I've just visited a specialist maker of robot accessories that sells through dealers. It needs a pneumatic take-out tool with four grippers, which lifts mouldings out of an injection press. They expect 100 a year, at a middling price. Dealers set the tool up at the moulder's with hand keys and want spares from ordinary trade stock.

**Mouldings**
- Four ribs, 10 to 14 mm thick and 25 mm high. Free space on either side is 9 mm at the foot and 17 mm at the top.
- Rib spacing 200 to 380 mm one way and 60 to 100 mm the other. Levels differ by up to 10 mm, and ribs run up to 15° askew.
- 0.24 kg at each point, about 1 kg in all. Each rib is squeezed with 24 N from either side at 5 bar.
- Up to 80 °C, and no marks allowed. Some mouldings use only two or three points.

**Robot**
- The wrist face takes M6 on 40 x 40 or 20 x 50 mm.
- It accelerates at up to 2 g, with the tool in any attitude.
- One switched air line by 6 mm hose, 5 bar normally and 7 at most.
- 24 V, 150 mA. It wants one volt-free contact that closes only when every point in use holds its rib, not when jaws shut on nothing.
- Grip within 0.5 s.

**Limits**
- 550 x 300 mm across, and 210 mm forward of the wrist face. Up to 25 mm behind that face is free, but only outside a 120 mm radius. Loose hose and cable don't count.
- 3.5 kg without the moulding.
- Air in the hall carries dust and mould-release mist.

The maker has a general machine shop and an assembly bench. Local firms supply castings, plastics, rubber, sheet metal, extrusions, printing, plating and electronics.

The designer's answer:

**What the tool must withstand**

Robot acceleration of 2 g plus gravity makes 3 g in the worst attitude. A gripper with its fittings weighs about 0.20 kg and carries 0.24 kg, so each mounting sees 0.44 x 29.4 = 13 N. At the pads the moulding pulls with 0.24 x 29.4 = 7.1 N.

**1. A frame that is reset, not remade**

A drilled plate could carry four grippers, but every new moulding would need new holes. I choose 25 mm slotted profile with a 6 mm slot, where rails and brackets move on M5 slot nuts.

Two short rails (250 mm, 95 mm apart) lie on the mounting plate, and two long rails (450 mm, 156 mm apart) cross over them. Butting the rails in one plane would save 30 mm of depth, but the long rails could no longer slide. The depth is available: 6 + 25 + 5 + 25 for the frame, 15 up to the gripper's rear and 96.8 to the jaw tips make 173 mm.

At the 380 mm spacing a gripper hangs 166 mm beyond its crossing. Counting only the profile's outer lips (I = 9,200 mm⁴), the rail bends 13 x 166³ / (3 x 69,000 x 9,200) = 0.03 mm. Its twist moves the pads more, as the load acts about 110 mm above the rail's middle, and still has to be worked out.

**2. One air line decides the gripper**

Double-acting grippers need a second line. I take a single-acting parallel gripper of 16 mm bore: air shuts it and its own spring opens it. A spring-closed type would hold when air fails, but the regulator could not set its grip. These open when air fails, and a hot moulding could fall on someone. A check valve ahead of the robot's air valve must therefore hold the grip when the supply fails, and an interlocked fence must keep people clear of the robot's path in case hose or valve fails. The manual that goes out with every tool demands both before the first run.

The units are bought (MHZ2-16S or equal), so a dealer can replace one from stock. Each finger is rated at 24 N at 5 bar. With an estimated friction of 0.7 on silicone, the pair holds 2 x 24 x 0.7 = 34 N against 7.1 N.

**3. Jaws for a narrow pocket**

The fingers stand 20.9 mm apart when open and move 3 mm each. Pads 3 mm thick bring the gap to 14.9 mm open and 8.9 mm shut, which covers 10 to 14 mm.

The jaw is 6061-T6, 9 mm thick at the root and tapering to 2.2 mm. On a 10 mm rib the open tip needs 2.45 + 3 + 2.2 = 7.65 mm of the 9 mm available. The pads are die-cut red silicone, which serves to about 200 °C, against 80 °C here. At 37 N (7 bar) they press with 37 / (30 x 25) = 0.05 MPa.

**4. Each gripper set on its own**

Grippers mounted straight on the rails would move across only in pairs. A slotted bracket instead reaches inward from each rail and clamps a round 14 mm shank, which gives two slides, a lift of 17 mm and free rotation.

The arm is 5 mm thick, with 9.4 mm of width left beside its slots. With the shank raised, 13 N x 112 mm / 39 mm³ = 37 MPa in bending. The yield of 6061-T6 is 240 MPa, but a push along the rail twists the arm and stresses it more. That twist, with the slots' notches and fatigue, has to be worked out before release. Flex matters more: at the usual setting the arm's bending alone moves the pads about 0.55 mm under full acceleration (13 x 95 x 31.5 / (69,000 x 98) = 0.0058 rad, over 95 mm). The robot must therefore settle before it enters the ribs.

The M5 clamp screw gets 2 N m, about 2 / (0.2 x 0.005) = 2,000 N. More could bend the clamp's ear.

**5. Air shared on the frame**

The hose enters a throttle elbow, which sets the closing speed, on a drilled manifold. Four 4 mm tubes run to the grippers, and those to the right-hand pair lie in the long rails' inner slots. The 6 mm gallery (28 mm²) is larger than the four fittings' 2.5 mm bores together (20 mm²).

**6. Knowing that a rib is held**

A limit switch at full closure would only show a missed rib. A magnetic switch in each gripper's groove is instead taught a window 0.5 mm wide around the piston's place on the moulding. Ribs of 10 and 14 mm leave 0.55 and 0.45 mm per jaw to the ends of the stroke, more than half the window.

An FR4 board combines the four signals and closes one relay contact when all four switches are on. With the switches it draws 4 x (12 + 5) + 8 = 76 mA, and I allow 90 mA. The board sits in a bought IP66 box with its lid toward the robot. The box hangs beside the frame on a stainless bracket, where it may stand 19 mm behind the wrist face.

Four 2.6 mm leads, each with a service loop, and the 4.5 mm robot cable share one gland. Spare robot cable is coiled on the near rail.

**Making, at 100 a year**

No made piece justifies a mould or a casting pattern.
- Mounting plate, connectors, brackets, jaws and manifold: milled 6061-T6. Each needs flat faces and holes that a cutter reaches from a few sides.
- Shanks: turned 6061-T6, then flats and holes milled.
- Rails: catalogue 6063-T6 profile, already anodised, sawn to length.
- Pads: cut with a steel-rule die.
- Box bracket: 2 mm 304 sheet, laser cut, with one bend.
- Signal board: FR4, etched and assembled by an electronics firm.
- Bought: grippers, switches, fittings, box, gland, slot nuts, end caps and screws.

**Assembly**

1. Press the dowels into the shanks and bond the pads to the jaws.
2. Fit jaws, shank, switch and elbow to each gripper. Clamp it in its bracket on the bench, where a straight driver reaches the clamp screw.
3. Slide the nuts into the short rails and screw the rails to the plate.
4. Mount the manifold. Slide the nuts into the long rails, screw two connectors under each, then fit the rails to the frame.
5. Mount the box with its board.
6. Fit the brackets and align the grippers on a moulding.
7. Cut the tubes, connect the leads, teach the switches and test. Close the box, tie the lines and press in the end caps.

For service, a switch comes out of its groove with the gripper in place. A gripper comes off by its clamp, tube and lead. On the frame the clamp screw needs an L-key.

**Check against the brief**

- Ribs 10 to 14 mm: met on nominal sizes, 8.9 to 14.9 mm. A 14 mm rib leaves only 0.45 mm a side on entry, from which the scatter of pad and bond still goes. Their tolerances have to be set to suit, and its entry is to be tested.
- Space beside the ribs: met, 7.65 mm of 9 at the foot and 14.5 mm of 17 at the top.
- 24 N a side at 5 bar: missed. The rating is for 20 mm from the guide and the pads' middle is 32 mm out, so expect slightly less. The pressure that brings the pads to 24 N has to be measured. The next larger gripper is no cure: by catalogue its fingers move 5 mm each, so with pads that still shut to 8.9 mm the open tip would need 4.45 + 3 + 2.2 = 9.65 mm beside a 10 mm rib, where 9 mm is free. More pressure is, as 7 bar gives 37 N; may the regulator be set a little above 5 bar?
- 0.24 kg a point at 2 g: to be tested. The sum gives 34 N against 7.1 N, but its friction is an estimate and release mist lowers it, so the pads are to be tested with mist on them.
- Spacing 200 to 380 by 60 to 100 mm: met, 129 to 425 by 46.5 to 109 mm. Several settings taken to their ends together can meet a neighbour. Wide settings need longer tubes, and the narrowest may need the cable coil re-tied.
- Levels 10 mm apart: met. Of the 17 mm lift, about 5 is used where a shank passes over the throttle or box bracket, leaving 12.
- 15° askew: met, the shank turns freely.
- 80 °C and no marks: to be tested. Silicone traces can spoil paint, so mouldings to be painted need another pad.
- Unused points: to be tested. The contact needs all four switches on, so an idle gripper's switch is taught with its jaws shut on nothing, at 3 mm. Its window then begins at 3 - 0.25 = 2.75 mm, beyond the 2.45 mm where a 10 mm rib stops the jaws. Once the point is used again the switch must be taught anew, or it would hide a missed rib.
- No contact when jaws shut on nothing: to be tested, with the taught window.
- Wrist face: met, both patterns.
- Air line: met, one 6 mm hose, with grippers rated for 7 bar and fittings for 10.
- Supply: met, 90 mA allowed of 150.
- Grip in 0.5 s: to be tested. At 30 mm/s the stroke takes 0.1 s, before throttling and hose filling.
- Size: met, 480 x 256 mm of 550 x 300. Forward reach is 173 mm, or 190 with shanks raised, of 210.
- Behind the wrist face: met, 19 mm of 25, starting 147 mm from the axis, outside the 120 mm radius.
- 3.5 kg: estimated at about 3 kg, to be weighed.
- Dust and mist: the box is sealed, but the grippers' guides have no boot and their breathing ports no filter. Each port needs an M5 filter, which isn't in the model yet. Guide life is to be tested.
- Hand keys and trade spares: met for setting the grippers, for the box's lid and for the bought units. The lid has M4 socket cap screws, as pan heads would need a screwdriver. A new switch's lead still needs a small one, at its plug's terminals. Jaws, pads, brackets, shanks, connectors, mounting plate, manifold and signal board come from the maker; will dealers accept that?
- Middling price: not costed. Parts and assembly have to be priced at 100 a year before release.

**Grip force**

The maker's answer on air pressure holds up the release. The model that follows doesn't have a higher setting yet: it reckons with 24 N a finger at 5 bar.

design.py (build123d, millimetres) builds the pieces and their assembly, and ends with product, the parts list, where each made piece names the folder of its shop programs. Its other words: bodies: what moves as one, the first standing still; joins: how the copies of a body hold; joints: a tree, each at 0 in the pose drawn; couples: gears, screws, belts and cables; cables: drawn only; order: each copy with the way it comes from, and how far; show: about six seconds of the product at work; stands: false if it is held, hung or bolted down; mounted: what a wall, door or bench holds; part_of: the larger machine; yearly: how many are made in a year; spec: the ratings, loads, sizes and flows of such a product; drives: what moves each axis; tools: tool points with their payload. Part 1 of 2:

FILE: design.py
"""Take-out tool for an injection-moulding robot: four bought single-acting parallel grippers on a frame of slotted profile."""
import math

from build123d import *


SIDES = (-1, 1)
UP = (Align.CENTER, Align.CENTER, Align.MIN)
DOWN = (Align.CENTER, Align.CENTER, Align.MAX)
EDGE = 0.3  # lead-in and edge break
PRESS = 0.02  # a plug's grip in its header
PITCH = {2: 0.4, 2.5: 0.45, 3: 0.5, 4: 0.7, 5: 0.8}  # ISO metric coarse
TAP_DRILL = {4: 3.3, 5: 4.2}
CLEARANCE = {3: 3.4, 4: 4.5, 5: 5.5, 6: 6.6}

# Catalogue profile 25 x 25, slot 6, bought anodised in bars and sawn; its end caps and slot nuts are of the same system
RAIL, RAIL_R, SLOT = 25, 1, 6
LIP, CAVITY_W, CAVITY_H, SLOT_FLOOR_W, SLOT_DEPTH = 1.8, 13, 3.1, 5.8, 8.5
RAIL_BORE, RAIL_VOID, RAIL_VOID_AT = 4.2, 3, 9.6
LONG_RAIL, SHORT_RAIL = 450, 250
SHORT_PITCH, LONG_PITCH, LONG_SHIFT = 95, 156, 23.5
CAP_W, CAP_T, CAP_EDGE = 24.8, 3, 0.8
CAP_PEG, CAP_PEG_BORE, CAP_PEG_L, CAP_RIB_CREST, CAP_RIB_D, CAP_RIB_LEAD = 4, 2, 6, 4.7, 1, 2.5
CAP_DISH_D, CAP_DISH_H, TONGUE_W, TONGUE_T, TONGUE_L, TONGUE_AT = 8, 0.8, 12, 1.8, 3, 9.1
NUT_W, NUT_T, NUT_NECK_W, NUT_NECK, NUT_L, TWIN_NUT_L, NUT_STRIP_L = 10, 4, 5.7, 1.3, 12, 19, 48

# Mounting plate: the robot face takes M6 on 40 x 40 or 20 x 50
PLATE_W, PLATE_L, PLATE_T, PLATE_CORNER, PLATE_EDGE = 120, 180, 6, 4, 0.5
PLATE_SCREW_PITCH, PLATE_SCREW_ROWS = 52, 4
PLATE_SINK, M5_SINK_HEAD = 1, 10  # DIN 7991 heads lie under the robot face
ROBOT_PATTERNS = ((40, 40), (20, 50))

# Cross connector
CROSS, CROSS_END, CROSS_WEB, CROSS_LIP, CROSS_SCREW_AT = 50, 26, 5, 2, 20
CROSS_CHANNEL = RAIL + 0.3

# Bracket and shank
ARM_W, ARM_T, ARM_REACH = 20, 5, 74
ARM_SLOT_W, ARM_SLOT_L, ARM_SLOT_PITCH, ARM_SLOT_AT = 5.3, 55, 10, 43.5
CLAMP_H, CLAMP_EAR, CLAMP_R, CLAMP_SCREW_AT, SLIT, SLIT_AT = 12, 16, 2, 11.5, 1, 3.5
CLAMP_TORQUE = 2  # N m, or 2 kN: the ear yields at 2.9 kN, and the shank slips at 1.4 kN or 10 N m
CLAMP_BORE, SHANK_D, SHANK_L = 14, 13.97, 35
FLANGE_D, FLANGE_FLATS, FLANGE_T = 35, 23, 4
SPIGOT_D, SPIGOT_H = 16.85, 1.7  # for the 17 H9 recess of the MHZ2-16
DOWEL_D, DOWEL_L, PIN_LEAD, DOWEL_SEAT_D = 3, 6, 0.5, 2.97  # ISO 2338 h8: pressed into the flange until flush below, a slip fit in the gripper
GRIP_PITCH_X, GRIP_PITCH_Y, GRIP_LIFT = 260, 68, 10

# Bought parallel gripper MHZ2-16S: air shuts it and its own spring opens it. Heights count from its rear face
JAW_TRAVEL = 3  # each finger; the pads close from 14.9 to 8.9, on walls of 10 to 14
FINGER_FORCE, FINGER_PEAK = 24, 37  # N at 5 and at 7 bar
BODY_T, BODY_W, BODY_L, BODY_CORNER = 23.6, 30.6, 42.5, 1
GROOVE_D, GROOVE_MOUTH, GROOVE_X, GROOVE_Y = 4, 2.8, 9.8, 5.8
TEE_MOUTH, TEE_W, TEE_LIP, TEE_FLOOR = 5, 6.2, 2.3, 9.6
SIDE_HOLE_Y, SIDE_HOLE_Z, SIDE_THREAD = 12, 24.5, 8
EDGE_HOLE_X, EDGE_HOLE_Z, EDGE_THREAD, EDGE_DRILL = 8, 30, 4.5, 5.7
PORT_X, VENT_Z, PORT_Z = 6.5, 7.5, 19
PORT_THREAD, PORT_DRILL = 5.2, 6.5
REAR_HOLES, REAR_THREAD, REAR_DRILL = ((7.5, -11), (-7.5, 11)), 8, 9.5
RECESS_D, RECESS_H, REAR_PIN_AT, REAR_PIN_DEPTH = 17, 2, (6.5, 11), 3  # recess and pin hole are H9
LEVER_SLOT_W, LEVER_SLOT_Z, LEVER_HUB_D, LEVER_HEEL, LEVER_T = 8.5, 32, 5.6, 3.2, 3
PIVOT_Y, PIVOT_Z, SHAFT_D, SHAFT_SUNK = 10.2, 37.6, 3, 1.8
MAGNET_Z = 18  # the middle of its piston's magnet at half stroke

# The gripper's guide and fingers; a finger's sizes count from its inner face
GUIDE_L, GUIDE_H, GUIDE_R, GUIDE_FLOOR, CHANNEL_W = 38, 7.5, 1, 3, 9.2
BOLT_X, BOLT_Y, BOLT_SEAT_D, BOLT_SEAT_H = 8.8, 13.3, 4.8, 3
BOLT_GRIP, BOLT_THREAD = 3.5, 4.3
RACE_H, RACE_DEPTH, RACE_PLAY = 5.5, 1.4, 0.02
FINGER_W, FINGER_T, FINGER_GAP, FINGER_TIP, FINGER_CHAMFER = 8, 5, 20.9, 67.3, 0.8
FINGER_HOLE_END, FINGER_HOLE_PITCH = 4, 7
SLIDE_IN, SLIDE_OUT, SLIDE_H, SLIDE_GAP, ROOT_R = 5.6, 7.9, 6.3, 0.2, 0.5
STOPPER_T, STOPPER_EAR, STOPPER_LOW, STOPPER_HIGH, STOPPER_SCREW_X, STOPPER_SCREW_UP = 0.5, 5.3, 1.5, 3.6, 1.7, 1.6
STOPPER_HEAD_D, STOPPER_HEAD_H = 3, 0.6
RACE_X = (FINGER_W + CHANNEL_W) / 4
FINGER_Z = BODY_L + GUIDE_FLOOR + SLIDE_GAP
FINGER_H = FINGER_TIP - FINGER_Z
RACE_Z = BODY_L + RACE_H - FINGER_Z
FINGER_HOLES = [FINGER_H - FINGER_HOLE_END - k * FINGER_HOLE_PITCH for k in range(2)]

# Jaw and pad
JAW_W, JAW_H, JAW_T, JAW_TIP, JAW_TIP_R, JAW_KNEE, JAW_GAP = 30, 29, 9, 2.2, 1.5, 4, 0.5
STEM_W, STEM_L, STEM_STEP, STEM_CHANNEL = 12, 15.3, 2.5, 8.1
STEM_R, STEM_CHANNEL_R = 2, 1.6
PAD_T, PAD_R = 3, 0.5
JAW_Z = FINGER_TIP + JAW_GAP
JAW_HOLES = [FINGER_Z + z - JAW_Z for z in FINGER_HOLES]

# Manifold and fittings
MANIFOLD_L, MANIFOLD_W, MANIFOLD_H, MANIFOLD_Y = 35, 20, 15, 7
TAB_T, TAB_L, TAB_R = 5, 20, 4
OUTLETS_X = (-9.5, 4.5)
OUTLET_THREAD, GALLERY_D, GALLERY_L = 6, 6, 30.5
INLET_D, INLET_PITCH, INLET_THREAD, INLET_DRILL_D, INLET_DRILL = 9.728, 0.907, 7, 8.8, 8.5  # G1/8
INLET_X = RAIL / 2 - MANIFOLD_L
TUBE_D, HOSE_D, STUD_L, STUD_BORE = 4, 6, 4, 2.5
PORT_GASKET_D, PORT_GASKET_T, PORT_GASKET_GAP, BARB, BARB_H = 8, 1, 0.8, 0.3, 1
OUTLET_HEX, OUTLET_H, COLLAR_D, COLLAR_H = 10, 6, 6.6, 3.5
ELBOW_HEX, ELBOW_SEAT, ELBOW_AXIS, ELBOW_NECK, ELBOW_D, ELBOW_REACH, ELBOW_COLLAR = 8, 3.5, 12, 8.6, 10.5, 18.5, 2.6
ELBOW_SWIVELS = (10, -40, 20, -35)
THROTTLE_D, THROTTLE_L, THROTTLE_PORT_D, THROTTLE_REACH, THROTTLE_SWIVEL = 14.5, 12, 12, 24, 12
THROTTLE_SEAT, THROTTLE_HEX, THROTTLE_HEX_H, THROTTLE_CORE, KNOB_D, KNOB_TOP = 1.5, 11, 3.5, 9, 7.5, 33
SCREW_SEAL_CORD, SCREW_SEAL_H = 1, 0.8  # the throttle's O-rings

# Switches, box and board
SWITCH_D, SWITCH_FLATS, SWITCH_L, SWITCH_SCREW_AT, LOCK_L = 3.9, 2.7, 20, 17.5, 3
SWITCH_Z = MAGNET_Z - SWITCH_L / 2  # its middle faces the magnet at half stroke
SWITCH_GROOVES = ((1, -1), (-1, -1), (1, 1), (-1, 1))
LEAD_D, CABLE_D = 2.6, 4.5
BOX_L, BOX_W, BOX_H, BOX_R, BOX_DRAFT, BOX_WALL = 125, 85, 55, 8, 2, 2.5
BASE_H, RIM, RIM_T, GASKET_GAP, GASKET_T, LID_WALL, LID_SEAT = 40, 1.5, 2.5, 2, 2.4, 2, 7
BOX_X, BOX_Y, CORNER_PITCH, PILLAR_D, WELL_D, WELL_H = 211.5, -18, (110, 69), 11.5, 8.4, 27
PANEL, PANEL_H, RIB_PITCH, RIB_W, CLEAT_AT = (100, 70), 0.6, 10, 1.4, 23.5
GLAND_D, GLAND_HEX, GLAND_H, GLAND_MOUTH, GLAND_Z, GLAND_PAD, GLAND_WALL = 20, 25, 27, 13, 20, 28, 5
STRAP_W, STRAP_T, STRAP_PITCH, STRAP_END, STRAP_BOLT_PITCH = 20, 2, 80, 32, 40
STRAP_FLARE_R, STRAP_WEB, STRAP_LEG, STRAP_BEND_R, STRAP_CORNER_R = 12, 12, 19.5, 2, 2
STRAP_SCREW_PITCH, BOX_WASHER_D, BOX_WASHER_T = 40, 7, 1
BOARD_L, BOARD_W, BOARD_T, BOARD_R, BOARD_HOLE, BOARD_PITCH = 80, 56, 1.6, 2, 3.2, (64, 46)
BOSS_D, BOSS_H, BOSS_HOLE = 7, 8.5, 2.2
POLE_PITCH, HEADER_W, HEADER_H, PLUG_H = 3.81, 7.25, 9.2, 11.1  # Phoenix MCV 1,5 and MC 1,5
SENSOR_SOCKETS = [(x, 15) for x in (-21.5, -7, 7.5, 22)]
ROBOT_SOCKET = (26, -10)
TIE_W, TIE_T, TIE_HEAD = 3.6, 1.1, (6, 6, 4.4)
THIN_TIE_W, THIN_TIE_T, THIN_TIE_HEAD = 2.5, 1, (4.6, 4.6, 3.6)

LONG_Z = BOX_H + RAIL / 2
SHORT_Z = LONG_Z - RAIL - CROSS_WEB
PLATE_Z = SHORT_Z - RAIL / 2 - PLATE_T
ARM_Z = LONG_Z + RAIL / 2
GRIPPER_Z = ARM_Z + ARM_T + GRIP_LIFT
STRAP_BACK = (RAIL - LONG_PITCH) / 2 - BOX_Y  # the near rail's inner face, from the box's middle


def tangents(corners):
    """For each corner (x, y) or (x, y, radius) of a closed outline: where its arc begins and ends, and the radius, negative if it turns right."""
    result = []
    for before, corner, after in zip(corners[-1:] + corners[:-1], corners, corners[1:] + corners[:1]):
        here, radius = Vector(corner[:2]), sum(corner[2:])
        way_in, way_out = (here - Vector(before[:2])).normalized(), (Vector(after[:2]) - here).normalized()
        turn = math.atan2(way_in.cross(way_out).Z, way_in.dot(way_out))
        reach = radius * math.tan(abs(turn) / 2)
        result.append((here - way_in * reach, here + way_out * reach, math.copysign(radius, turn)))
    return result


def rounded_outline(corners):
    arcs = tangents(corners)
    with BuildSketch() as sketch:
        with BuildLine():
            for (start, end, radius), (next_start, _, _) in zip(arcs, arcs[1:] + arcs[:1]):
                if radius:
                    RadiusArc(start, end, -radius)
                if (next_start - end).length > 1e-6:
                    Line(end, next_start)
        make_face()
    return sketch.sketch


def mirrored(half):
    """A symmetric outline from its right half, which runs upward."""
    return half + [(-c[0], *c[1:]) for c in reversed(half)]


def quartered(side):
    """An outline from one of its four sides."""
    result = []
    for _ in range(4):
        result, side = result + side, [(-c[1], c[0], *c[2:]) for c in side]
    return result


def grid(pitch_x, pitch_y):
    return [(i * pitch_x / 2, j * pitch_y / 2) for i, j in ((-1, -1), (1, -1), (1, 1), (-1, 1))]


def facing(origin, normal):
    return Location(Plane(origin, z_dir=normal))


def tapped_hole(size, thread, drill):
    Hole(size / 2, thread)
    Hole(TAP_DRILL[size] / 2, drill)


def led_in_hole(diameter, depth=None, lead=EDGE):
    CounterSinkHole(diameter / 2, diameter / 2 + lead, depth, counter_sink_angle=90)


# ---------------------------------------------------------------- frame
H = RAIL / 2
SLOT_FLANK = [(SLOT / 2, H, 0.5), (SLOT / 2, H - LIP, 0.4), (CAVITY_W / 2, H - LIP, 0.4), (CAVITY_W / 2, H - LIP - CAVITY_H, 0.5), (SLOT_FLOOR_W / 2, H - SLOT_DEPTH, 0.5)]
RAIL_OUTLINE = quartered([(H, H, RAIL_R)] + mirrored(SLOT_FLANK))
PLATE_OUTLINE = mirrored([(PLATE_W / 2 - PLATE_CORNER, -PLATE_L / 2, 2), (PLATE_W / 2, PLATE_CORNER - PLATE_L / 2, 2), (PLATE_W / 2, PLATE_L / 2 - PLATE_CORNER, 2), (PLATE_W / 2 - PLATE_CORNER, PLATE_L / 2, 2)])
PLATE_SCREWS = [(side * SHORT_PITCH / 2, (k - (PLATE_SCREW_ROWS - 1) / 2) * PLATE_SCREW_PITCH) for side in SIDES for k in range(PLATE_SCREW_ROWS)]
ROBOT_HOLES = [hole for pattern in ROBOT_PATTERNS for hole in grid(*pattern)]
CROSS_OUTLINE = quartered([(CROSS / 2, -CROSS_END / 2), (CROSS / 2, CROSS_END / 2)])
CROSS_HOLES = quartered([(CROSS_SCREW_AT, 0)])


def rail_section():
    with BuildSketch() as section:
        add(rounded_outline(RAIL_OUTLINE))
        Circle(RAIL_BORE / 2, mode=Mode.SUBTRACT)
        with GridLocations(2 * RAIL_VOID_AT, 2 * RAIL_VOID_AT, 2, 2):
            Circle(RAIL_VOID / 2, mode=Mode.SUBTRACT)
    return section.sketch


def rail(length):
    with BuildPart() as part:
        with BuildSketch(Plane.YZ):
            add(rail_section())
        extrude(amount=length / 2, both=True)
    return part.part


def make_long_rail():
    return rail(LONG_RAIL)


def make_short_rail():
    return rail(SHORT_RAIL)


def make_end_cap():
    with BuildPart() as cap:
        with BuildSketch():
            RectangleRounded(CAP_W, CAP_W, RAIL_R + 0.2)
        extrude(amount=CAP_T, taper=1)
        chamfer(cap.faces().sort_by(Axis.Z)[-1].edges(), CAP_EDGE)
        with BuildSketch():  # four tongues keep it square and the slot nuts in
            with PolarLocations(TONGUE_AT, 4):
                Rectangle(TONGUE_T, TONGUE_W)
        extrude(amount=-TONGUE_L, taper=1)
        fillet([edge for wire in cap.faces().sort_by(SortBy.AREA)[-2:].sort_by(Axis.Z)[0].inner_wires() for edge in wire.edges()], EDGE)
        Cylinder(CAP_DISH_D / 2, CAP_DISH_H, align=UP, mode=Mode.SUBTRACT)  # room for the peg's root radius
        with BuildSketch(Plane.XY.offset(CAP_DISH_H)) as peg:  # three crush ribs take up the scatter of bore and peg
            Circle(CAP_PEG / 2)
            with PolarLocations((CAP_RIB_CREST - CAP_RIB_D) / 2, 3):
                Circle(CAP_RIB_D / 2)
            fillet([v for v in peg.vertices() if Vector(v).length < CAP_PEG / 2 + 0.01], EDGE)
            Circle(CAP_PEG_BORE / 2, mode=Mode.SUBTRACT)
        extrude(amount=-CAP_PEG_L - CAP_DISH_H)
        fillet(cap.faces().filter_by(Plane.XY).filter_by_position(Axis.Z, CAP_DISH_H, CAP_DISH_H).edges(), CAP_DISH_H - 0.2)
        with BuildSketch(Plane.XZ):  # lead-in
            Polygon((CAP_PEG / 2 - EDGE, -CAP_PEG_L), (CAP_PEG / 2 + 2 * EDGE, -CAP_PEG_L), (CAP_PEG / 2 + 2 * EDGE, CAP_RIB_LEAD - CAP_PEG_L), align=None)
        revolve(axis=Axis.Z, mode=Mode.SUBTRACT)
    return cap.part


def make_mounting_plate():
    with BuildPart() as plate:
        with BuildSketch():
            add(rounded_outline(PLATE_OUTLINE))
        extrude(amount=PLATE_T)
        chamfer(plate.edges().group_by(Axis.Z)[0], PLATE_EDGE)
        with Locations(*[facing((x, y, 0), (0, 0, -1)) for x, y in PLATE_SCREWS]):
            CounterSinkHole(CLEARANCE[5] / 2, M5_SINK_HEAD / 2 + PLATE_SINK, counter_sink_angle=90)
        with Locations(*[facing((x, y, 0), (0, 0, -1)) for x, y in ROBOT_HOLES]):
            CounterSinkHole(CLEARANCE[6] / 2, CLEARANCE[6] / 2 + EDGE, counter_sink_angle=90)
    return plate.part


def make_cross_connector():
    with BuildPart() as cross:
        with BuildSketch(Plane.XY.offset(-CROSS_LIP)):
            Polygon(*CROSS_OUTLINE, align=None)
        extrude(amount=CROSS_WEB + 2 * CROSS_LIP)
        Box(CROSS_CHANNEL, CROSS, CROSS_LIP, align=DOWN, mode=Mode.SUBTRACT)  # straddles the short rail
        with Locations((0, 0, CROSS_WEB)):
            Box(CROSS, CROSS_CHANNEL, CROSS_LIP, align=UP, mode=Mode.SUBTRACT)  # cradles the long rail
        with Locations(*CROSS_HOLES):
            Hole(CLEARANCE[5] / 2)
    return cross.part


CLAMP_OUTLINE = [(-ARM_W / 2, -ARM_W / 2), (CLAMP_EAR, -ARM_W / 2, 1), (CLAMP_EAR, ARM_W / 2, 1), (-ARM_W / 2, ARM_W / 2, ARM_W / 2)]
ARM_OUTLINE = [(-ARM_W / 2, -ARM_REACH, 1), (ARM_W / 2, -ARM_REACH, 1), (ARM_W / 2, -ARM_W / 2, CLAMP_R + 0.1)] + CLAMP_OUTLINE[1:]
CLAMP_SCREW_Z = ARM_T - CLAMP_H / 2


def make_bracket():
    with BuildPart() as bracket:
        with BuildSketch(Plane.XY.offset(ARM_T)):
            add(rounded_outline(ARM_OUTLINE))
        extrude(amount=-CLAMP_H)
        with Locations((0, -ARM_W / 2, 0)):  # the arm is thinner than the clamp
            Box(2 * CLAMP_EAR, ARM_REACH, CLAMP_H, align=(Align.CENTER, Align.MAX, Align.MAX), mode=Mode.SUBTRACT)
        with BuildSketch():
            with Locations(*[(side * ARM_SLOT_PITCH / 2, -ARM_SLOT_AT) for side in SIDES]):
                SlotOverall(ARM_SLOT_L, ARM_SLOT_W, rotation=90)
        extrude(amount=ARM_T, mode=Mode.SUBTRACT)
        with Locations((0, 0, ARM_T)):
            CounterSinkHole(CLAMP_BORE / 2, CLAMP_BORE / 2 + EDGE, counter_sink_angle=90)
        with Locations((0, SLIT_AT, 0)):
            Box(CLAMP_EAR, SLIT, 2 * CLAMP_H, align=(Align.MIN, Align.CENTER, Align.CENTER), mode=Mode.SUBTRACT)
        with Locations(facing((CLAMP_SCREW_AT, ARM_W / 2, CLAMP_SCREW_Z), (0, 1, 0))):
            Hole(CLEARANCE[5] / 2, ARM_W / 2 - SLIT_AT)
            Hole(5 / 2, ARM_W + 1)
    return bracket.part


def make_shank():
    with BuildPart() as shank:
        with BuildSketch():
            Circle(FLANGE_D / 2)
            Rectangle(FLANGE_FLATS, 2 * FLANGE_D, mode=Mode.INTERSECT)
        extrude(amount=-FLANGE_T)
        Cylinder(SHANK_D / 2, FLANGE_T + SHANK_L, align=DOWN)
        Cylinder(SPIGOT_D / 2, SPIGOT_H, align=UP)
        chamfer(shank.faces().sort_by(Axis.Z)[0].edges(), 2 * EDGE)
        chamfer(shank.faces().sort_by(Axis.Z)[-1].edges(), EDGE)
        with Locations(*REAR_HOLES):
            Hole(CLEARANCE[4] / 2)
        with Locations(REAR_PIN_AT):
            led_in_hole(DOWEL_SEAT_D)
    return shank.part


# ---------------------------------------------------------------- bought gripper: its outside and mounting faces
def body_section():
    with BuildSketch() as section:
        Rectangle(BODY_T, BODY_W)
        chamfer(section.vertices(), BODY_CORNER)
        with GridLocations(2 * GROOVE_X, 2 * GROOVE_Y, 2, 2):  # for round switches
            Circle(GROOVE_D / 2, mode=Mode.SUBTRACT)
        with GridLocations(BODY_T, 2 * GROOVE_Y, 2, 2):
            Rectangle(GROOVE_D, GROOVE_MOUTH, mode=Mode.SUBTRACT)
        with PolarLocations(TEE_FLOOR, 2, start_angle=90):  # for square switches
            RectangleRounded(BODY_W / 2 - TEE_LIP - TEE_FLOOR, TEE_W, 0.4, align=(Align.MIN, Align.CENTER), mode=Mode.SUBTRACT)
            Rectangle(BODY_W, TEE_MOUTH, align=(Align.MIN, Align.CENTER), mode=Mode.SUBTRACT)
    return section.sketch


PORTS = [(PORT_X, PORT_Z), (-PORT_X, VENT_Z)]  # air on the rod side shuts the jaws; the spring side breathes
GUIDE_BOLTS = grid(2 * BOLT_X, 2 * BOLT_Y)

def make_gripper_body():
    with BuildPart() as body:
        extrude(body_section(), amount=BODY_L)
        with Locations((0, 0, LEVER_SLOT_Z)), PolarLocations(TEE_FLOOR, 2, start_angle=90):
            Box(BODY_W, LEVER_SLOT_W, BODY_L, align=(Align.MIN, Align.CENTER, Align.MIN), mode=Mode.SUBTRACT)
        with Locations(*[facing((0, side * PIVOT_Y, PIVOT_Z), (1, 0, 0)) for side in SIDES]):
            Cylinder(LEVER_HUB_D / 2, LEVER_SLOT_W)
            Cylinder(LEVER_HEEL, LEVER_T)
        with Locations(*[facing((x, y, PIVOT_Z), (x, 0, 0)) for x, y in grid(BODY_T, 2 * PIVOT_Y)]):  # the ends of their shafts
            Hole(SHAFT_D / 2, SHAFT_SUNK)
        with Locations(*[(x, y, BODY_L) for x, y in GUIDE_BOLTS]):
            Hole(2.5 / 2, BOLT_THREAD)
        with Locations(facing((0, 0, 0), (0, 0, -1))):
            Hole(RECESS_D / 2, RECESS_H)
        chamfer(body.faces().sort_by(Axis.Z)[0].inner_wires().edges(), EDGE)
        with Locations(facing((*REAR_PIN_AT, 0), (0, 0, -1))):
            led_in_hole(DOWEL_D, REAR_PIN_DEPTH)
        with Locations(*[facing((x, y, 0), (0, 0, -1)) for x, y in REAR_HOLES]):
            tapped_hole(4, REAR_THREAD, REAR_DRILL)
        with Locations(*[facing((x, y, SIDE_HOLE_Z), (x, 0, 0)) for x, y in grid(BODY_T, 2 * SIDE_HOLE_Y)]):
            tapped_hole(4, SIDE_THREAD, BODY_T / 2)
        with Locations(*[facing((side * EDGE_HOLE_X, BODY_W / 2, EDGE_HOLE_Z), (0, 1, 0)) for side in SIDES]):
            tapped_hole(4, EDGE_THREAD, EDGE_DRILL)
        with Locations(*[facing((x, -BODY_W / 2, z), (0, -1, 0)) for x, z in PORTS]):
            tapped_hole(5, PORT_THREAD, PORT_DRILL)
    return body.part


def raceways(z, depth):
    """The section of the two ball rows between their V grooves."""
    with BuildSketch() as section:
        with Locations(*[(side * RACE_X, z) for side in SIDES]):
            RegularPolygon(depth, 4)
    return section.sketch


def make_guide():
    with BuildPart() as guide:
        with BuildSketch():
            RectangleRounded(BODY_T, GUIDE_L, GUIDE_R)
        extrude(amount=GUIDE_H)
        chamfer(guide.edges().group_by(Axis.Z)[-1], EDGE)
        with Locations((0, 0, GUIDE_FLOOR)):
            Box(CHANNEL_W, GUIDE_L, GUIDE_H, align=UP, mode=Mode.SUBTRACT)
        with BuildSketch(Plane.XZ):
            add(raceways(RACE_H, RACE_DEPTH))
        extrude(amount=GUIDE_L / 2, both=True, mode=Mode.SUBTRACT)
        with Locations(*[(x, y, GUIDE_H) for x, y in GUIDE_BOLTS]):  # its four sunk bolts
            Hole(BOLT_SEAT_D / 2, BOLT_SEAT_H)
            with Locations((0, 0, -BOLT_SEAT_H)):
                add(cap_screw(2.5, GUIDE_H - BOLT_SEAT_H + BOLT_GRIP))
    return guide.part


STOPPER_OUTLINE = mirrored([(STOPPER_EAR - STOPPER_LOW, -STOPPER_LOW, 0.5), (STOPPER_EAR, 0, 0.5), (FINGER_W / 2, STOPPER_EAR - FINGER_W / 2, 0.5), (FINGER_W / 2, STOPPER_HIGH, 1)])


def ball_stopper():
    with BuildPart() as stopper:
        with BuildSketch():
            add(rounded_outline(STOPPER_OUTLINE))
        extrude(amount=STOPPER_T)
        with Locations(*[(side * STOPPER_SCREW_X, STOPPER_SCREW_UP, STOPPER_T) for side in SIDES]):
            add(pan_screw(1.6, STOPPER_T, STOPPER_HEAD_D, STOPPER_HEAD_H))
    return stopper.part


def make_finger():
    with BuildPart() as finger:
        with BuildSketch(Plane.YZ):
            add(rounded_outline([(-SLIDE_IN, 0), (SLIDE_OUT, 0), (SLIDE_OUT, SLIDE_H), (FINGER_T, SLIDE_H, ROOT_R), (FINGER_T, FINGER_H),
                                 (0, FINGER_H), (0, SLIDE_H, ROOT_R), (-SLIDE_IN, SLIDE_H)]))
        extrude(amount=FINGER_W / 2, both=True)
        chamfer(finger.edges().group_by(Axis.Z)[-1].filter_by(Axis.Y), FINGER_CHAMFER)
        with BuildSketch(Plane.XZ.offset(-SLIDE_OUT)):
            add(raceways(RACE_Z, RACE_DEPTH - RACE_PLAY))
        extrude(amount=SLIDE_IN + SLIDE_OUT)
        with Locations(*[Plane((0, y, RACE_Z), (-side, 0, 0), (0, side, 0)) for side, y in zip(SIDES, (-SLIDE_IN, SLIDE_OUT))]):
            add(ball_stopper())
        with Locations(*[facing((0, 0, z), (0, 1, 0)) for z in FINGER_HOLES]):
            Hole(3 / 2)
    return finger.part


JAW_SIDE = [(0, -STEM_L), (JAW_T, -STEM_L), (JAW_T, JAW_KNEE), (JAW_TIP, JAW_H, JAW_TIP_R), (0, JAW_H)]
JAW_FRONT = mirrored([(STEM_W / 2, -STEM_L), (STEM_W / 2, 0, STEM_R), (JAW_W / 2, 0), (JAW_W / 2, JAW_H)])
PAD_OUTLINE = [(x, y, PAD_R) for x, y in grid(JAW_W, JAW_H)]


def make_jaw():
    with BuildPart() as jaw:
        with BuildSketch(Plane.YZ):
            add(rounded_outline(JAW_SIDE))
        extrude(amount=JAW_W / 2, both=True)
        with BuildSketch(Plane.XZ):
            add(rounded_outline(JAW_FRONT))
        extrude(amount=-JAW_T, mode=Mode.INTERSECT)
        Box(JAW_W, STEM_STEP, STEM_L, align=(Align.CENTER, Align.MIN, Align.MAX), mode=Mode.SUBTRACT)
        with BuildSketch(Plane.XZ):  # the channel locates it on the finger
            RectangleRounded(STEM_CHANNEL, 2 * STEM_L, STEM_CHANNEL_R, align=(Align.CENTER, Align.MAX))
        extrude(amount=-FINGER_T, mode=Mode.SUBTRACT)
        with Locations(*[facing((0, JAW_T, z), (0, 1, 0)) for z in JAW_HOLES]):
            Hole(CLEARANCE[3] / 2)
    return jaw.part


def make_pad():
    with BuildPart() as pad:
        with BuildSketch():
            RectangleRounded(JAW_W, JAW_H, PAD_R)
        extrude(amount=PAD_T)
    return pad.part


# ---------------------------------------------------------------- manifold, box bracket, board
def make_manifold():
    with BuildPart() as manifold:
        with Locations((INLET_X, 0, 0)):
            Box(MANIFOLD_L, MANIFOLD_W, MANIFOLD_H, align=(Align.MIN, Align.CENTER, Align.MIN))
        with Locations((-H, 0, 0)):  # the tab lies on the rail's outer side
            Box(TAB_T, MANIFOLD_W, TAB_L, align=(Align.MAX, Align.CENTER, Align.MAX))
        fillet(manifold.edges().filter_by(Axis.X).group_by(Axis.Z)[0], TAB_R)
        with Locations(facing((-H, 0, -H), (1, 0, 0))):
            Hole(CLEARANCE[5] / 2)
        with Locations(facing((INLET_X, 0, MANIFOLD_H / 2), (-1, 0, 0))):
            Hole(INLET_D / 2, INLET_THREAD)
            Hole(INLET_DRILL_D / 2, INLET_DRILL)
            Hole(GALLERY_D / 2, GALLERY_L)
        with Locations(*[facing((x, side * MANIFOLD_W / 2, MANIFOLD_H / 2), (0, side, 0)) for x in OUTLETS_X for side in SIDES]):
            tapped_hole(5, OUTLET_THREAD, MANIFOLD_W / 2)
    return manifold.part


STRAP_BOLTS = grid(STRAP_PITCH, STRAP_BOLT_PITCH)
STRAP_L = STRAP_PITCH + STRAP_W
STRAP_ARM = [(STRAP_L / 2, STRAP_END, STRAP_W / 2), (STRAP_L / 2 - STRAP_W, STRAP_END, STRAP_W / 2), (STRAP_L / 2 - STRAP_W, STRAP_BACK + STRAP_WEB, STRAP_FLARE_R)]


def make_box_bracket():
    with BuildPart() as bracket:
        with BuildSketch(Plane.YZ):
            add(rounded_outline([(STRAP_BACK, 0, STRAP_BEND_R + STRAP_T), (STRAP_END, 0), (STRAP_END, STRAP_T), (STRAP_BACK + STRAP_T, STRAP_T, STRAP_BEND_R),
                                 (STRAP_BACK + STRAP_T, STRAP_LEG), (STRAP_BACK, STRAP_LEG)]))
        extrude(amount=STRAP_L / 2, both=True)
        fillet(bracket.edges().filter_by(Axis.Y).group_by(Axis.Z)[-1], STRAP_CORNER_R)
        with BuildSketch():  # two arms; the web that joins them lies behind the rail
            add(rounded_outline(mirrored([(STRAP_L / 2, STRAP_BACK)] + STRAP_ARM)))
        extrude(amount=STRAP_LEG, mode=Mode.INTERSECT)
        with Locations(*STRAP_BOLTS):
            Hole(CLEARANCE[3] / 2)
        with Locations(*[facing((side * STRAP_SCREW_PITCH / 2, STRAP_BACK, H), (0, -1, 0)) for side in SIDES]):
            Hole(CLEARANCE[5] / 2)
    return bracket.part


def make_signal_board():
    with BuildPart() as board:
        with BuildSketch():
            RectangleRounded(BOARD_L, BOARD_W, BOARD_R)
            with Locations(*grid(*BOARD_PITCH)):
                Circle(BOARD_HOLE / 2, mode=Mode.SUBTRACT)
        extrude(amount=BOARD_T)
    return board.part


# ---------------------------------------------------------------- bought fasteners and seals
CAP_HEAD = {2.5: (4.5, 2), 3: (5.5, 2.5), 4: (7, 3), 5: (8.5, 4)}  # ISO 4762: head, key
WASHER_D, WASHER_T = 9, 1
LOCK_WASHER = {3: 0.8, 4: 1.2, 5: 1.2}  # captive spring washers, pressed flat
WASHERS = WASHER_T + LOCK_WASHER[5]


def shank_of(size, length):
    with BuildPart() as part:
        Cylinder(size / 2, length, align=DOWN)
        chamfer(part.faces().sort_by(Axis.Z)[0].edges(), 0.12 * size)
    return part.part


def hex_socket(key, top, depth):
    with BuildSketch(Plane.XY.offset(top)) as socket:
        RegularPolygon(key / 2, 6, major_radius=False)
    extrude(socket.sketch, amount=-depth, mode=Mode.SUBTRACT)


def cross_recess(size, top, depth):
    with Locations((0, 0, top)):
        Box(size, size / 4.5, depth, align=DOWN, mode=Mode.SUBTRACT)
        Box(size / 4.5, size, depth, align=DOWN, mode=Mode.SUBTRACT)


def cap_screw(size, length, washers=0):
    """washers: the height of its captive spring washer, and of the flat one if it has both."""
    head, key = CAP_HEAD[size]
    with BuildPart() as screw:
        add(shank_of(size, length - washers))
        if washers:
            Cylinder(head / 2 - 0.6, washers, align=UP)
            with Locations((0, 0, washers - LOCK_WASHER[size])):
                Cylinder(head / 2 + 0.15, LOCK_WASHER[size] - 0.2, align=UP)
        if washers == WASHERS:
            Cylinder(WASHER_D / 2, WASHER_T, align=UP)
        with Locations((0, 0, washers)):
            Cylinder(head / 2, size, align=UP)
        chamfer(screw.faces().sort_by(Axis.Z)[-1].edges(), size / 10)
        hex_socket(key, washers + size, 0.55 * size)
    return screw.part


def sunk_screw(size, length, head, key):
    with BuildPart() as screw:
        add(shank_of(size, length))
        Cone(size / 2, head / 2, (head - size) / 2, align=DOWN)
        hex_socket(key, 0, 0.42 * size)
    return screw.part


def pan_screw(size, length, head, height):
    with BuildPart() as screw:
        Cylinder(head / 2, height, align=UP)
        fillet(screw.faces().sort_by(Axis.Z)[-1].edges(), 0.5 * height)
        add(shank_of(size, length))
        cross_recess(size, height, 0.6 * height)
    return screw.part


def pin(diameter, length, lead):
    with BuildPart() as part:
        Cylinder(diameter / 2, length, align=UP)
        chamfer(part.edges().filter_by(GeomType.CIRCLE), lead)
    return part.part


def ring(outer, inner, height):
    with BuildPart() as part:
        with BuildSketch():
            Circle(outer / 2)
            Circle(inner / 2, mode=Mode.SUBTRACT)
        extrude(amount=height)
    return part.part


def o_ring(bore, cord):
    with BuildPart() as part:
        Torus((bore + cord) / 2, cord / 2)
    return part.part


def slot_nut(length, holes):
    with BuildPart() as nut:
        with BuildSketch(Plane.YZ):
            Polygon(*mirrored([(NUT_W / 2 - 1, -NUT_T), (NUT_W / 2, 1 - NUT_T), (NUT_W / 2, 0), (NUT_NECK_W / 2, 0), (NUT_NECK_W / 2, NUT_NECK)]), align=None)
        extrude(amount=length / 2, both=True)
        with Locations(*[(x, 0) for x in holes]):
            Hole(5 / 2)
    return nut.part


def make_slot_nut():
    return slot_nut(NUT_L, [0])


def make_twin_nut():
    return slot_nut(TWIN_NUT_L, [side * ARM_SLOT_PITCH / 2 for side in SIDES])


def make_nut_strip():
    return slot_nut(NUT_STRIP_L, [side * CROSS_SCREW_AT for side in SIDES])


def make_plate_screw():
    return sunk_screw(5, 12, M5_SINK_HEAD, 3)


def make_connector_screw():
    return cap_screw(5, 16, WASHERS)


def make_rail_screw():
    return cap_screw(5, 14, WASHERS)


def make_strap_screw():
    return cap_screw(5, 10, WASHERS)


def make_clamp_screw():
    return cap_screw(5, 20, LOCK_WASHER[5])


def make_shank_screw():
    return cap_screw(4, 12, LOCK_WASHER[4])


def make_jaw_screw():
    return cap_screw(3, 8, LOCK_WASHER[3])


def make_set_screw():
    with BuildPart() as screw:
        add(shank_of(2, LOCK_L))
        hex_socket(0.9, 0, 1.2)
    return screw.part


def make_box_screw():
    return pan_screw(3, 10, 5.6, 2.4)


def make_lid_screw():
    return cap_screw(4, 16)


def make_board_screw():
    return pan_screw(2.9, 9.5, 5.5, 2.4)


def hexagon(flats, z, height):
    with BuildPart() as part:
        with Locations((0, 0, z)):
            Cylinder(0.58 * flats, height, align=UP)
        chamfer(part.edges().filter_by(GeomType.CIRCLE), min(0.07 * flats, height / 4))
        with BuildSketch(Plane.XY.offset(z)):
            RegularPolygon(flats / 2, 6, major_radius=False)
        extrude(amount=height, mode=Mode.INTERSECT)
    return part.part


def make_box_nut():
    with BuildPart() as nut:
        add(hexagon(5.5, 0, 2.4))
        Cylinder(5.2 / 2, 4, align=UP)
        chamfer(nut.faces().sort_by(Axis.Z)[-1].edges(), 0.4)
        Hole(3 / 2)
    return nut.part


def make_box_washer():
    return ring(BOX_WASHER_D, 3.1, BOX_WASHER_T)


def make_dowel():
    return pin(DOWEL_D, DOWEL_L, PIN_LEAD)


# ---------------------------------------------------------------- bought air fittings
def make_port_gasket():
    return ring(PORT_GASKET_D, 5, PORT_GASKET_T)


def make_inlet_gasket():
    return ring(THROTTLE_D - 1, INLET_D, PORT_GASKET_T)


def collet_seat(bore, sleeve, depth, through=None):
    """The mouth of a push-in fitting, undercut for the collar's barb."""
    CounterBoreHole(bore / 2, sleeve / 2, depth, through)
    with Locations((0, 0, -depth)):
        Cylinder(sleeve / 2 + BARB, BARB_H, align=UP, mode=Mode.SUBTRACT)


def make_outlet_fitting():
    with BuildPart() as fitting:
        add(hexagon(OUTLET_HEX, PORT_GASKET_GAP, OUTLET_H - 2))
        with Locations((0, 0, OUTLET_H)):
            Cylinder(OUTLET_HEX / 2 - 0.2, OUTLET_H - PORT_GASKET_GAP, align=DOWN)
        add(shank_of(5, STUD_L))
        Cylinder(5 / 2, PORT_GASKET_GAP, align=UP)
        with Locations((0, 0, OUTLET_H)):
            collet_seat(STUD_BORE, COLLAR_D - 1, OUTLET_H - 2)
            Hole(TUBE_D / 2 + 0.05, OUTLET_H - 1)
    return fitting.part


def collar(tube, sleeve, length, rim, rim_height):
    """The release collar of a push-in fitting; its face is at z = 0."""
    with BuildPart() as part:
        Cylinder(rim / 2, rim_height, align=DOWN)
        chamfer(part.faces().sort_by(Axis.Z)[-1].edges(), EDGE)
        Cylinder(sleeve / 2, length, align=DOWN)
        with Locations((0, 0, -length)):
            Cylinder(sleeve / 2 + BARB, BARB_H, align=UP)
        Hole(tube / 2 + 0.05)
    return part.part


def make_outlet_collar():
    return collar(TUBE_D, COLLAR_D - 1, COLLAR_H + OUTLET_H - 2, COLLAR_D + 1, 1.6)


def make_elbow_stud():
    with BuildPart() as stud:
        add(hexagon(ELBOW_HEX, PORT_GASKET_GAP, ELBOW_SEAT - PORT_GASKET_GAP))
        add(shank_of(5, STUD_L))
        Cylinder(5 / 2, PORT_GASKET_GAP, align=UP)
        Cylinder(STUD_BORE / 2 + 1, 2 * ELBOW_SEAT, align=UP)
        Hole(STUD_BORE / 2)
    return stud.part


def make_elbow_body():
    barrel = ELBOW_REACH - ELBOW_COLLAR
    with BuildPart() as body:
        with Locations((0, 0, ELBOW_SEAT)):
            Cylinder(ELBOW_NECK / 2, ELBOW_AXIS - ELBOW_SEAT + ELBOW_NECK / 2, align=UP)
            fillet(body.faces().sort_by(Axis.Z)[-1].edges(), ELBOW_NECK / 2 - 1)
            Cylinder(ELBOW_NECK / 2 + 0.5, ELBOW_SEAT + 0.5, align=UP)
        with BuildSketch(Plane.XY.offset(ELBOW_AXIS)):
            Polygon((0, 0), (barrel, 0), (barrel, ELBOW_D / 2), (7, ELBOW_D / 2), (5.5, ELBOW_NECK / 2 - 0.5), (0, ELBOW_NECK / 2 - 0.5), align=None)
        revolve(axis=Axis((0, 0, ELBOW_AXIS), (1, 0, 0)))
        with Locations(facing((0, 0, ELBOW_SEAT), (0, 0, -1))):
            CounterBoreHole(STUD_BORE / 2, STUD_BORE / 2 + 1, ELBOW_SEAT, ELBOW_AXIS - ELBOW_SEAT + 1.5)
        with Locations(facing((barrel, 0, ELBOW_AXIS), (1, 0, 0))):
            collet_seat(STUD_BORE - 0.2, TUBE_D + 2, 5, barrel)
            Hole(TUBE_D / 2 + 0.05, barrel - 4)
    return body.part


def make_elbow_ferrule():
    return ring(ELBOW_D - 0.3, TUBE_D + 2, 1)


def make_elbow_collar():
    return collar(TUBE_D, TUBE_D + 2, ELBOW_COLLAR + 5, ELBOW_D - 0.5, 1.1)


THROTTLE_AXIS = THROTTLE_SEAT + THROTTLE_L / 2
THROTTLE_TOP = THROTTLE_SEAT + THROTTLE_L + THROTTLE_HEX_H
NEEDLE_SEAL_Z, SWIVEL_SEALS_Z = THROTTLE_AXIS + 5.5, [THROTTLE_AXIS + side * 4 for side in SIDES]


def make_throttle_stud():
    with BuildPart() as stud:
        add(shank_of(INLET_D, INLET_THREAD - 1.5))
        Cylinder(INLET_D / 2, PORT_GASKET_GAP, align=UP)
        with Locations((0, 0, THROTTLE_SEAT)):
            Cylinder(THROTTLE_D / 2 - 0.5, THROTTLE_SEAT - PORT_GASKET_GAP, align=DOWN)
        Cylinder(THROTTLE_CORE / 2, THROTTLE_TOP, align=UP)
        add(hexagon(THROTTLE_HEX, THROTTLE_TOP - THROTTLE_HEX_H, THROTTLE_HEX_H))
        add(hexagon(KNOB_D, THROTTLE_TOP + 1, 2.5))  # lock nut
        Cylinder(3, THROTTLE_TOP + 1, align=UP)
        with Locations((0, 0, KNOB_TOP)):
            Hole(2, KNOB_TOP + INLET_THREAD)
        with Locations(facing((THROTTLE_CORE / 2, 0, THROTTLE_AXIS), (1, 0, 0))):
            Hole(1.5, THROTTLE_CORE / 2)
        with BuildSketch(Plane.XZ):
            with Locations(*[(THROTTLE_CORE / 2, z) for z in SWIVEL_SEALS_Z]):
                Rectangle(2 * SCREW_SEAL_H, 1.4)
        revolve(axis=Axis.Z, mode=Mode.SUBTRACT)
    return stud.part


def make_throttle_needle():
    with BuildPart() as needle:
        with BuildSketch(Plane.XZ):
            Polygon((0, THROTTLE_AXIS - 1), (2, THROTTLE_AXIS + 4), (2, KNOB_TOP - 1), (0, KNOB_TOP - 1), align=None)
            with Locations((2, NEEDLE_SEAL_Z)):
                Rectangle(2 * SCREW_SEAL_H, 1.4, mode=Mode.SUBTRACT)
        revolve(axis=Axis.Z)
    return needle.part


def make_needle_seal():
    return o_ring(2.2, SCREW_SEAL_CORD)


def make_swivel_seal():
    return o_ring(THROTTLE_CORE - 1.8, SCREW_SEAL_CORD)


def make_throttle_knob():
    with BuildPart() as knob:
        add(pin(KNOB_D, 5, 0.5))
        with BuildSketch():  # knurl
            with PolarLocations(KNOB_D / 2, 18):
                RegularPolygon(0.35, 4)
        extrude(amount=5, mode=Mode.SUBTRACT)
        Cylinder(2, 4, align=UP, mode=Mode.SUBTRACT)
    return knob.part


def make_throttle_body():
    barrel = THROTTLE_REACH - 3
    with BuildPart() as body:
        with Locations((0, 0, THROTTLE_SEAT)):
            add(pin(THROTTLE_D, THROTTLE_L, 0.5))
        with Locations(facing((barrel, 0, THROTTLE_AXIS), (1, 0, 0))):
            Cylinder(THROTTLE_PORT_D / 2 - 0.6, barrel, align=DOWN)
            Cylinder(THROTTLE_PORT_D / 2, barrel - THROTTLE_D / 2 - 1, align=DOWN)
            collet_seat(3, HOSE_D + 2, 5, barrel)
            Hole(HOSE_D / 2 + 0.05, barrel - THROTTLE_D / 2)
        Hole(THROTTLE_CORE / 2)
    return body.part


def make_throttle_collar():
    return collar(HOSE_D, HOSE_D + 2, 8, THROTTLE_PORT_D + 1.5, 2)


# ---------------------------------------------------------------- bought electrical parts
def make_magnetic_switch():
    """It drops through the groove's mouth on edge and turns a quarter under the lips, so it is changed with the gripper in place."""
    with BuildPart() as switch:
        with BuildSketch():
            Circle(SWITCH_D / 2)
            Rectangle(SWITCH_FLATS, GROOVE_D, mode=Mode.INTERSECT)
        extrude(amount=SWITCH_L)
        with Locations(facing((0, 0, SWITCH_SCREW_AT), (1, 0, 0))):
            Hole(2 / 2)
    return switch.part


def tub(z0, z1, inset0, inset1):
    """A length of the box's rounded outline, set in from its nominal size at either end."""
    with BuildPart() as part:
        for z, inset in ((z0, inset0), (z1, inset1)):
            with BuildSketch(Plane.XY.offset(z)):
                RectangleRounded(BOX_L - 2 * inset, BOX_W - 2 * inset, BOX_R - inset)
        loft()
    return part.part


GLAND_X = -BOX_L / 2 + 0.2


def make_box_base():
    with BuildPart() as base:
        add(tub(0, BASE_H, BOX_DRAFT, 0))
        fillet(base.edges().group_by(Axis.Z)[0], 0.8)
        add(tub(BASE_H - RIM_T, BASE_H, -RIM, -RIM))
        add(tub(BOX_WALL, BASE_H, BOX_DRAFT + BOX_WALL, BOX_WALL), mode=Mode.SUBTRACT)
        with Locations(*[(x, y, 1) for x, y in grid(*CORNER_PITCH)]):
            Cylinder(PILLAR_D / 2 - 0.4, BASE_H - 1, align=UP)
        with Locations(*[(x, y, BOX_WALL) for x, y in grid(*BOARD_PITCH)]):
            Cylinder(BOSS_D / 2, BOSS_H, align=UP)
            Cylinder(BOSS_HOLE / 2, BOSS_H, align=UP, mode=Mode.SUBTRACT)
        with BuildSketch():  # wall-fixing wells
            with Locations(*grid(*CORNER_PITCH)):
                RectangleRounded(WELL_D - 0.6, WELL_D - 0.6, 3)
        extrude(amount=WELL_H, mode=Mode.SUBTRACT)
        with BuildSketch():  # the ribbed panel of the floor, with two cleats
            Rectangle(*PANEL)
            with GridLocations(0, RIB_PITCH, 1, 7):
                Rectangle(PANEL[0], RIB_W, mode=Mode.SUBTRACT)
            with Locations(*STRAP_BOLTS):
                Circle(STRAP_W / 2 - 1.5, mode=Mode.SUBTRACT)
            with PolarLocations(CLEAT_AT, 2):
                Polygon((0, -4.5), (7, -12), (7, -10), (RIB_W, -4), (RIB_W, 4), (7, 10), (7, 12), (0, 4.5), align=None, mode=Mode.SUBTRACT)
            Circle(2.5, mode=Mode.SUBTRACT)
        extrude(amount=PANEL_H, mode=Mode.SUBTRACT)
        with Locations(*[(x, y, BASE_H) for x, y in grid(*CORNER_PITCH)]):
            Hole(4 / 2, BASE_H - WELL_H - 2)
        with Locations(*STRAP_BOLTS):
            Hole(CLEARANCE[3] / 2, BOX_WALL)
        with Locations(facing((GLAND_X, 0, GLAND_Z), (-1, 0, 0))):
            Cylinder(GLAND_PAD / 2, GLAND_WALL, align=DOWN)
            Hole(GLAND_D / 2 + 0.1, 2 * GLAND_WALL)
    return base.part


def make_box_gasket():
    with BuildPart() as gasket:
        add(tub(0, GASKET_T, -RIM, -RIM))
        add(tub(0, GASKET_T, BOX_WALL - 1, BOX_WALL - 1), mode=Mode.SUBTRACT)
    return gasket.part

def make_box_lid():
    top = BOX_H - BASE_H
    with BuildPart() as lid:
        add(tub(GASKET_GAP, top, 0, 0.7))
        fillet(lid.edges().group_by(Axis.Z)[-1], 1.2)
        add(tub(GASKET_GAP, GASKET_GAP + RIM_T, -RIM, -RIM))
        add(tub(GASKET_GAP, top - LID_WALL, LID_WALL + 0.3, LID_WALL + 0.7), mode=Mode.SUBTRACT)
        with Locations(*grid(*CORNER_PITCH)):
            Cylinder(PILLAR_D / 2, top - 1, align=UP)
        with Locations(*[(x, y, top) for x, y in grid(*CORNER_PITCH)]):
            CounterBoreHole(CLEARANCE[4] / 2, WELL_D / 2 + 0.3, top - LID_SEAT)
    return lid.part


GLAND_WAYS = [(0, -2)] + [(3.9 * math.cos(math.radians(a)), 3.9 * math.sin(math.radians(a)) - 0.3) for a in (12, 64, 116, 168)]  # the robot cable and the four leads


def make_gland_body():
    with BuildPart() as body:
        add(hexagon(GLAND_HEX, PORT_GASKET_GAP, 7 - PORT_GASKET_GAP))
        add(shank_of(GLAND_D, GLAND_WALL + 7))
        Cylinder(GLAND_D / 2, PORT_GASKET_GAP, align=UP)
        with Locations((0, 0, 18)):
            Cylinder(GLAND_D / 2 + 0.6, 18 - PORT_GASKET_GAP, align=DOWN)
            CounterBoreHole(GLAND_MOUTH / 2 + 0.4, GLAND_MOUTH / 2 + 2, 8)
    return body.part


def make_gland_ring():
    return ring(GLAND_HEX - 1, GLAND_D, PORT_GASKET_T)


def make_gland_seal():
    with BuildPart() as seal:
        with BuildSketch(Plane.XY.offset(9)):  # at its free length; the dome nut squeezes it by 2
            Circle(GLAND_MOUTH / 2 + 2)
            with Locations(GLAND_WAYS[0]):
                Circle(CABLE_D / 2, mode=Mode.SUBTRACT)
            with Locations(*GLAND_WAYS[1:]):
                Circle(LEAD_D / 2, mode=Mode.SUBTRACT)
        extrude(amount=14)
    return seal.part


def make_gland_nut():
    with BuildPart() as nut:
        with Locations((0, 0, 8)):
            Cylinder(GLAND_HEX / 2 - 0.3, GLAND_H - 8, align=UP)
        fillet(nut.faces().sort_by(Axis.Z)[-1].edges(), 5)
        add(hexagon(GLAND_HEX, 8, 11))
        with Locations(facing((0, 0, 8), (0, 0, -1))):
            CounterBoreHole(GLAND_MOUTH / 2, GLAND_D / 2 + 0.6, 10.5)
            Hole(GLAND_MOUTH / 2 + 2, 14)
    return nut.part


def make_gland_locknut():
    with BuildPart() as nut:
        add(hexagon(GLAND_HEX + 1, 0, 5))
        Hole(GLAND_D / 2)
    return nut.part


def header(poles):
    with BuildPart() as part:
        Box(poles * POLE_PITCH + 1.4, HEADER_W, HEADER_H, align=UP)
        with Locations((0, 0, HEADER_H)):
            Box(poles * POLE_PITCH, HEADER_W - 2, HEADER_H - 2.5, align=DOWN, mode=Mode.SUBTRACT)
        with Locations((0, HEADER_W / 2 - 1, 0)):  # key
            Box(0.8, 1.6, HEADER_H, align=UP)
    return part.part


def plug(poles):
    with BuildPart() as part:
        Box(poles * POLE_PITCH, HEADER_W - 2 + 2 * PRESS, HEADER_H - 2.7, align=DOWN)
        with Locations((0, HEADER_W / 2 - 1, 0)):
            Box(1, 1.8, HEADER_H, align=DOWN, mode=Mode.SUBTRACT)
        Box(poles * POLE_PITCH + 0.8, HEADER_W + 3, PLUG_H, align=UP)
        with Locations((0, 0, PLUG_H)), GridLocations(POLE_PITCH, 0, poles, 1):  # wire entries
            Box(2.6, 2.6, 6, align=DOWN, mode=Mode.SUBTRACT)
    return part.part


def make_sensor_socket():
    return header(3)


def make_sensor_plug():
    return plug(3)


def make_robot_socket():
    return header(4)


def make_robot_plug():
    return plug(4)


# Ties: outlines across the rail (y, z) that they are drawn tight round
LEAD_ON_RAIL, CABLE_ON_RAIL = (-7.5, H + LEAD_D / 2), (H + CABLE_D / 2, 6)
OVER_LEAD = [(LEAD_ON_RAIL[0] + 0.8, H + LEAD_D), (LEAD_ON_RAIL[0] - 0.8, H + LEAD_D)]
OVER_CABLE = [(H + CABLE_D, CABLE_ON_RAIL[1] - 1.8), (H + CABLE_D, CABLE_ON_RAIL[1] + 1.5)]
COIL = [(-H - 2.4 - 4 * column, 6.5 + 4.7 * row) for column, rows in enumerate(((1, 0, -1), (1.5, 0.5, -0.5), (1, 0, -1))) for row in rows]
OVER_COIL = [(-H - 7.5, H + 3.6), (-H - 12.8, H), (-H - 12.8, 0.5), (-H - 11.6, -1)]


def tie(corners, head_at, head_turn, width=TIE_W, thickness=TIE_T, head=TIE_HEAD):
    with BuildPart() as part:
        with BuildSketch(Plane.YZ):
            Polygon(*corners, align=None)
            offset(amount=thickness)
        extrude(amount=width / 2, both=True)
        with Locations(Location((0, *head_at), (head_turn, 0, 0))):
            Box(*head, align=UP)
        with BuildSketch(Plane.YZ):
            Polygon(*corners, align=None)
        extrude(amount=head[0], both=True, mode=Mode.SUBTRACT)
    return part.part


def make_rail_tie():
    return tie(grid(RAIL, RAIL), (H - 1, H), 0)


def make_lead_tie():
    return tie([(-H, -H), (H, -H), (H, H), *OVER_LEAD, (-H, H)], (-H, H - 1), 90, THIN_TIE_W, THIN_TIE_T, THIN_TIE_HEAD)


def make_cable_tie():
    return tie([(-H, -H), (H, -H), *OVER_CABLE, (H, H), *OVER_LEAD, (-H, H)], (LEAD_ON_RAIL[0], H + LEAD_D), 0)


def make_thin_cable_tie():
    return tie([(-H, -H), (H, -H), *OVER_CABLE, (H, H), *OVER_LEAD, (-H, H)], (H + 1.6, H - 1.5), -50, THIN_TIE_W, THIN_TIE_T, THIN_TIE_HEAD)


def make_coil_tie():
    return tie([(-H, -H), (H, -H), *OVER_CABLE, (H, H), *OVER_COIL], (-H - 12.8, 3.5), 90)


def bundle_tie(bore):
    with BuildPart() as part:
        Cylinder(bore / 2 + THIN_TIE_T, THIN_TIE_W)
        with Locations(facing((bore / 2 + 0.2, 0, 0), (1, 0, 0))):
            Box(*THIN_TIE_HEAD, align=UP)
        Hole(bore / 2)
    return part.part


def make_loop_tie():
    return bundle_tie(2 * LEAD_D + 0.2)


def make_harness_tie():
    return bundle_tie(2.5 * LEAD_D + 0.2)


# ---------------------------------------------------------------- places
def plane(origin, x_dir, z_dir):
    return Location(Plane(origin, x_dir, z_dir))


def at(place, *point):
    return [round(v, 4) for v in (place * Pos(*point)).position]


def way(place, *direction):
    return [round(v, 4) for v in (place * Pos(*direction)).position - place.position]


FLIP = Rot(180, 0, 0)
SHORT_RAILS = [Location((side * SHORT_PITCH / 2, 0, SHORT_Z), (0, 0, 90)) for side in SIDES]
NEAR, FAR = LONG_RAILS = [Pos(LONG_SHIFT, side * LONG_PITCH / 2, LONG_Z) for side in SIDES]
CAPS = [place * plane((side * length / 2, 0, 0), (0, 1, 0), (side, 0, 0)) for places, length in ((SHORT_RAILS, SHORT_RAIL), (LONG_RAILS, LONG_RAIL)) for place in places for side in SIDES]
PLATE_SEATS = [Pos(x, y, PLATE_Z + PLATE_SINK) * FLIP for x, y in PLATE_SCREWS]
CROSSES = [Pos(i * SHORT_PITCH / 2, j * LONG_PITCH / 2, SHORT_Z + H) for j in SIDES for i in SIDES]
CROSS_SEATS = [cross * seat for cross in CROSSES for seat in
               [Pos(side * CROSS_SCREW_AT, 0, -CROSS_LIP) * FLIP for side in SIDES] + [Pos(0, side * CROSS_SCREW_AT, CROSS_WEB + CROSS_LIP) for side in SIDES]]

GRIPPERS = [Location((LONG_SHIFT + x, y, GRIPPER_Z), (0, 0, 180 * (y > 0))) for x, y in grid(GRIP_PITCH_X, GRIP_PITCH_Y)]  # ports face outward
BRACKETS = [g * Pos(0, 0, ARM_Z - GRIPPER_Z) for g in GRIPPERS]
ARM_SCREW_Y = (GRIP_PITCH_Y - LONG_PITCH) / 2
HALVES = [g * Rot(0, 0, turn) for g in GRIPPERS for turn in (0, 180)]  # each finger and jaw lies on its half's +y side
FINGERS = [half * Pos(0, FINGER_GAP / 2, FINGER_Z) for half in HALVES]
JAWS = [half * Pos(0, FINGER_GAP / 2, JAW_Z) for half in HALVES]
ELBOWS = [g * plane((PORT_X, -BODY_W / 2, PORT_Z), (math.sin(math.radians(a)), 0, -math.cos(math.radians(a))), (0, -1, 0)) for g, a in zip(GRIPPERS, ELBOW_SWIVELS)]
ELBOW_MOUTHS = [elbow * plane((ELBOW_REACH, 0, ELBOW_AXIS), (0, 1, 0), (1, 0, 0)) for elbow in ELBOWS]
SWITCHES = [g * Location((i * GROOVE_X, j * GROOVE_Y, SWITCH_Z), (0, 0, 180 * (i < 0))) for g, (i, j) in zip(GRIPPERS, SWITCH_GROOVES)]
SWITCH_SCREW_TOP = LOCK_L - math.sqrt((GROOVE_D / 2) ** 2 - 0.76 ** 2)  # its tip bears on the groove's floor

MANIFOLD = Pos(-SHORT_PITCH / 2, MANIFOLD_Y, SHORT_Z + H)
MANIFOLD_SEAT = MANIFOLD * plane((-H - TAB_T, 0, -H), (0, 1, 0), (-1, 0, 0))
OUTLETS = [MANIFOLD * plane((OUTLETS_X[k], side * MANIFOLD_W / 2, MANIFOLD_H / 2), (1, 0, 0), (0, side, 0)) for k, side in ((0, -1), (1, -1), (1, 1), (0, 1))]
THROTTLE = MANIFOLD * plane((INLET_X, 0, MANIFOLD_H / 2), (0, math.cos(math.radians(THROTTLE_SWIVEL)), -math.sin(math.radians(THROTTLE_SWIVEL))), (-1, 0, 0))
GASKET_SQUEEZED = Pos(0, 0, (PORT_GASKET_GAP - PORT_GASKET_T) / 2)
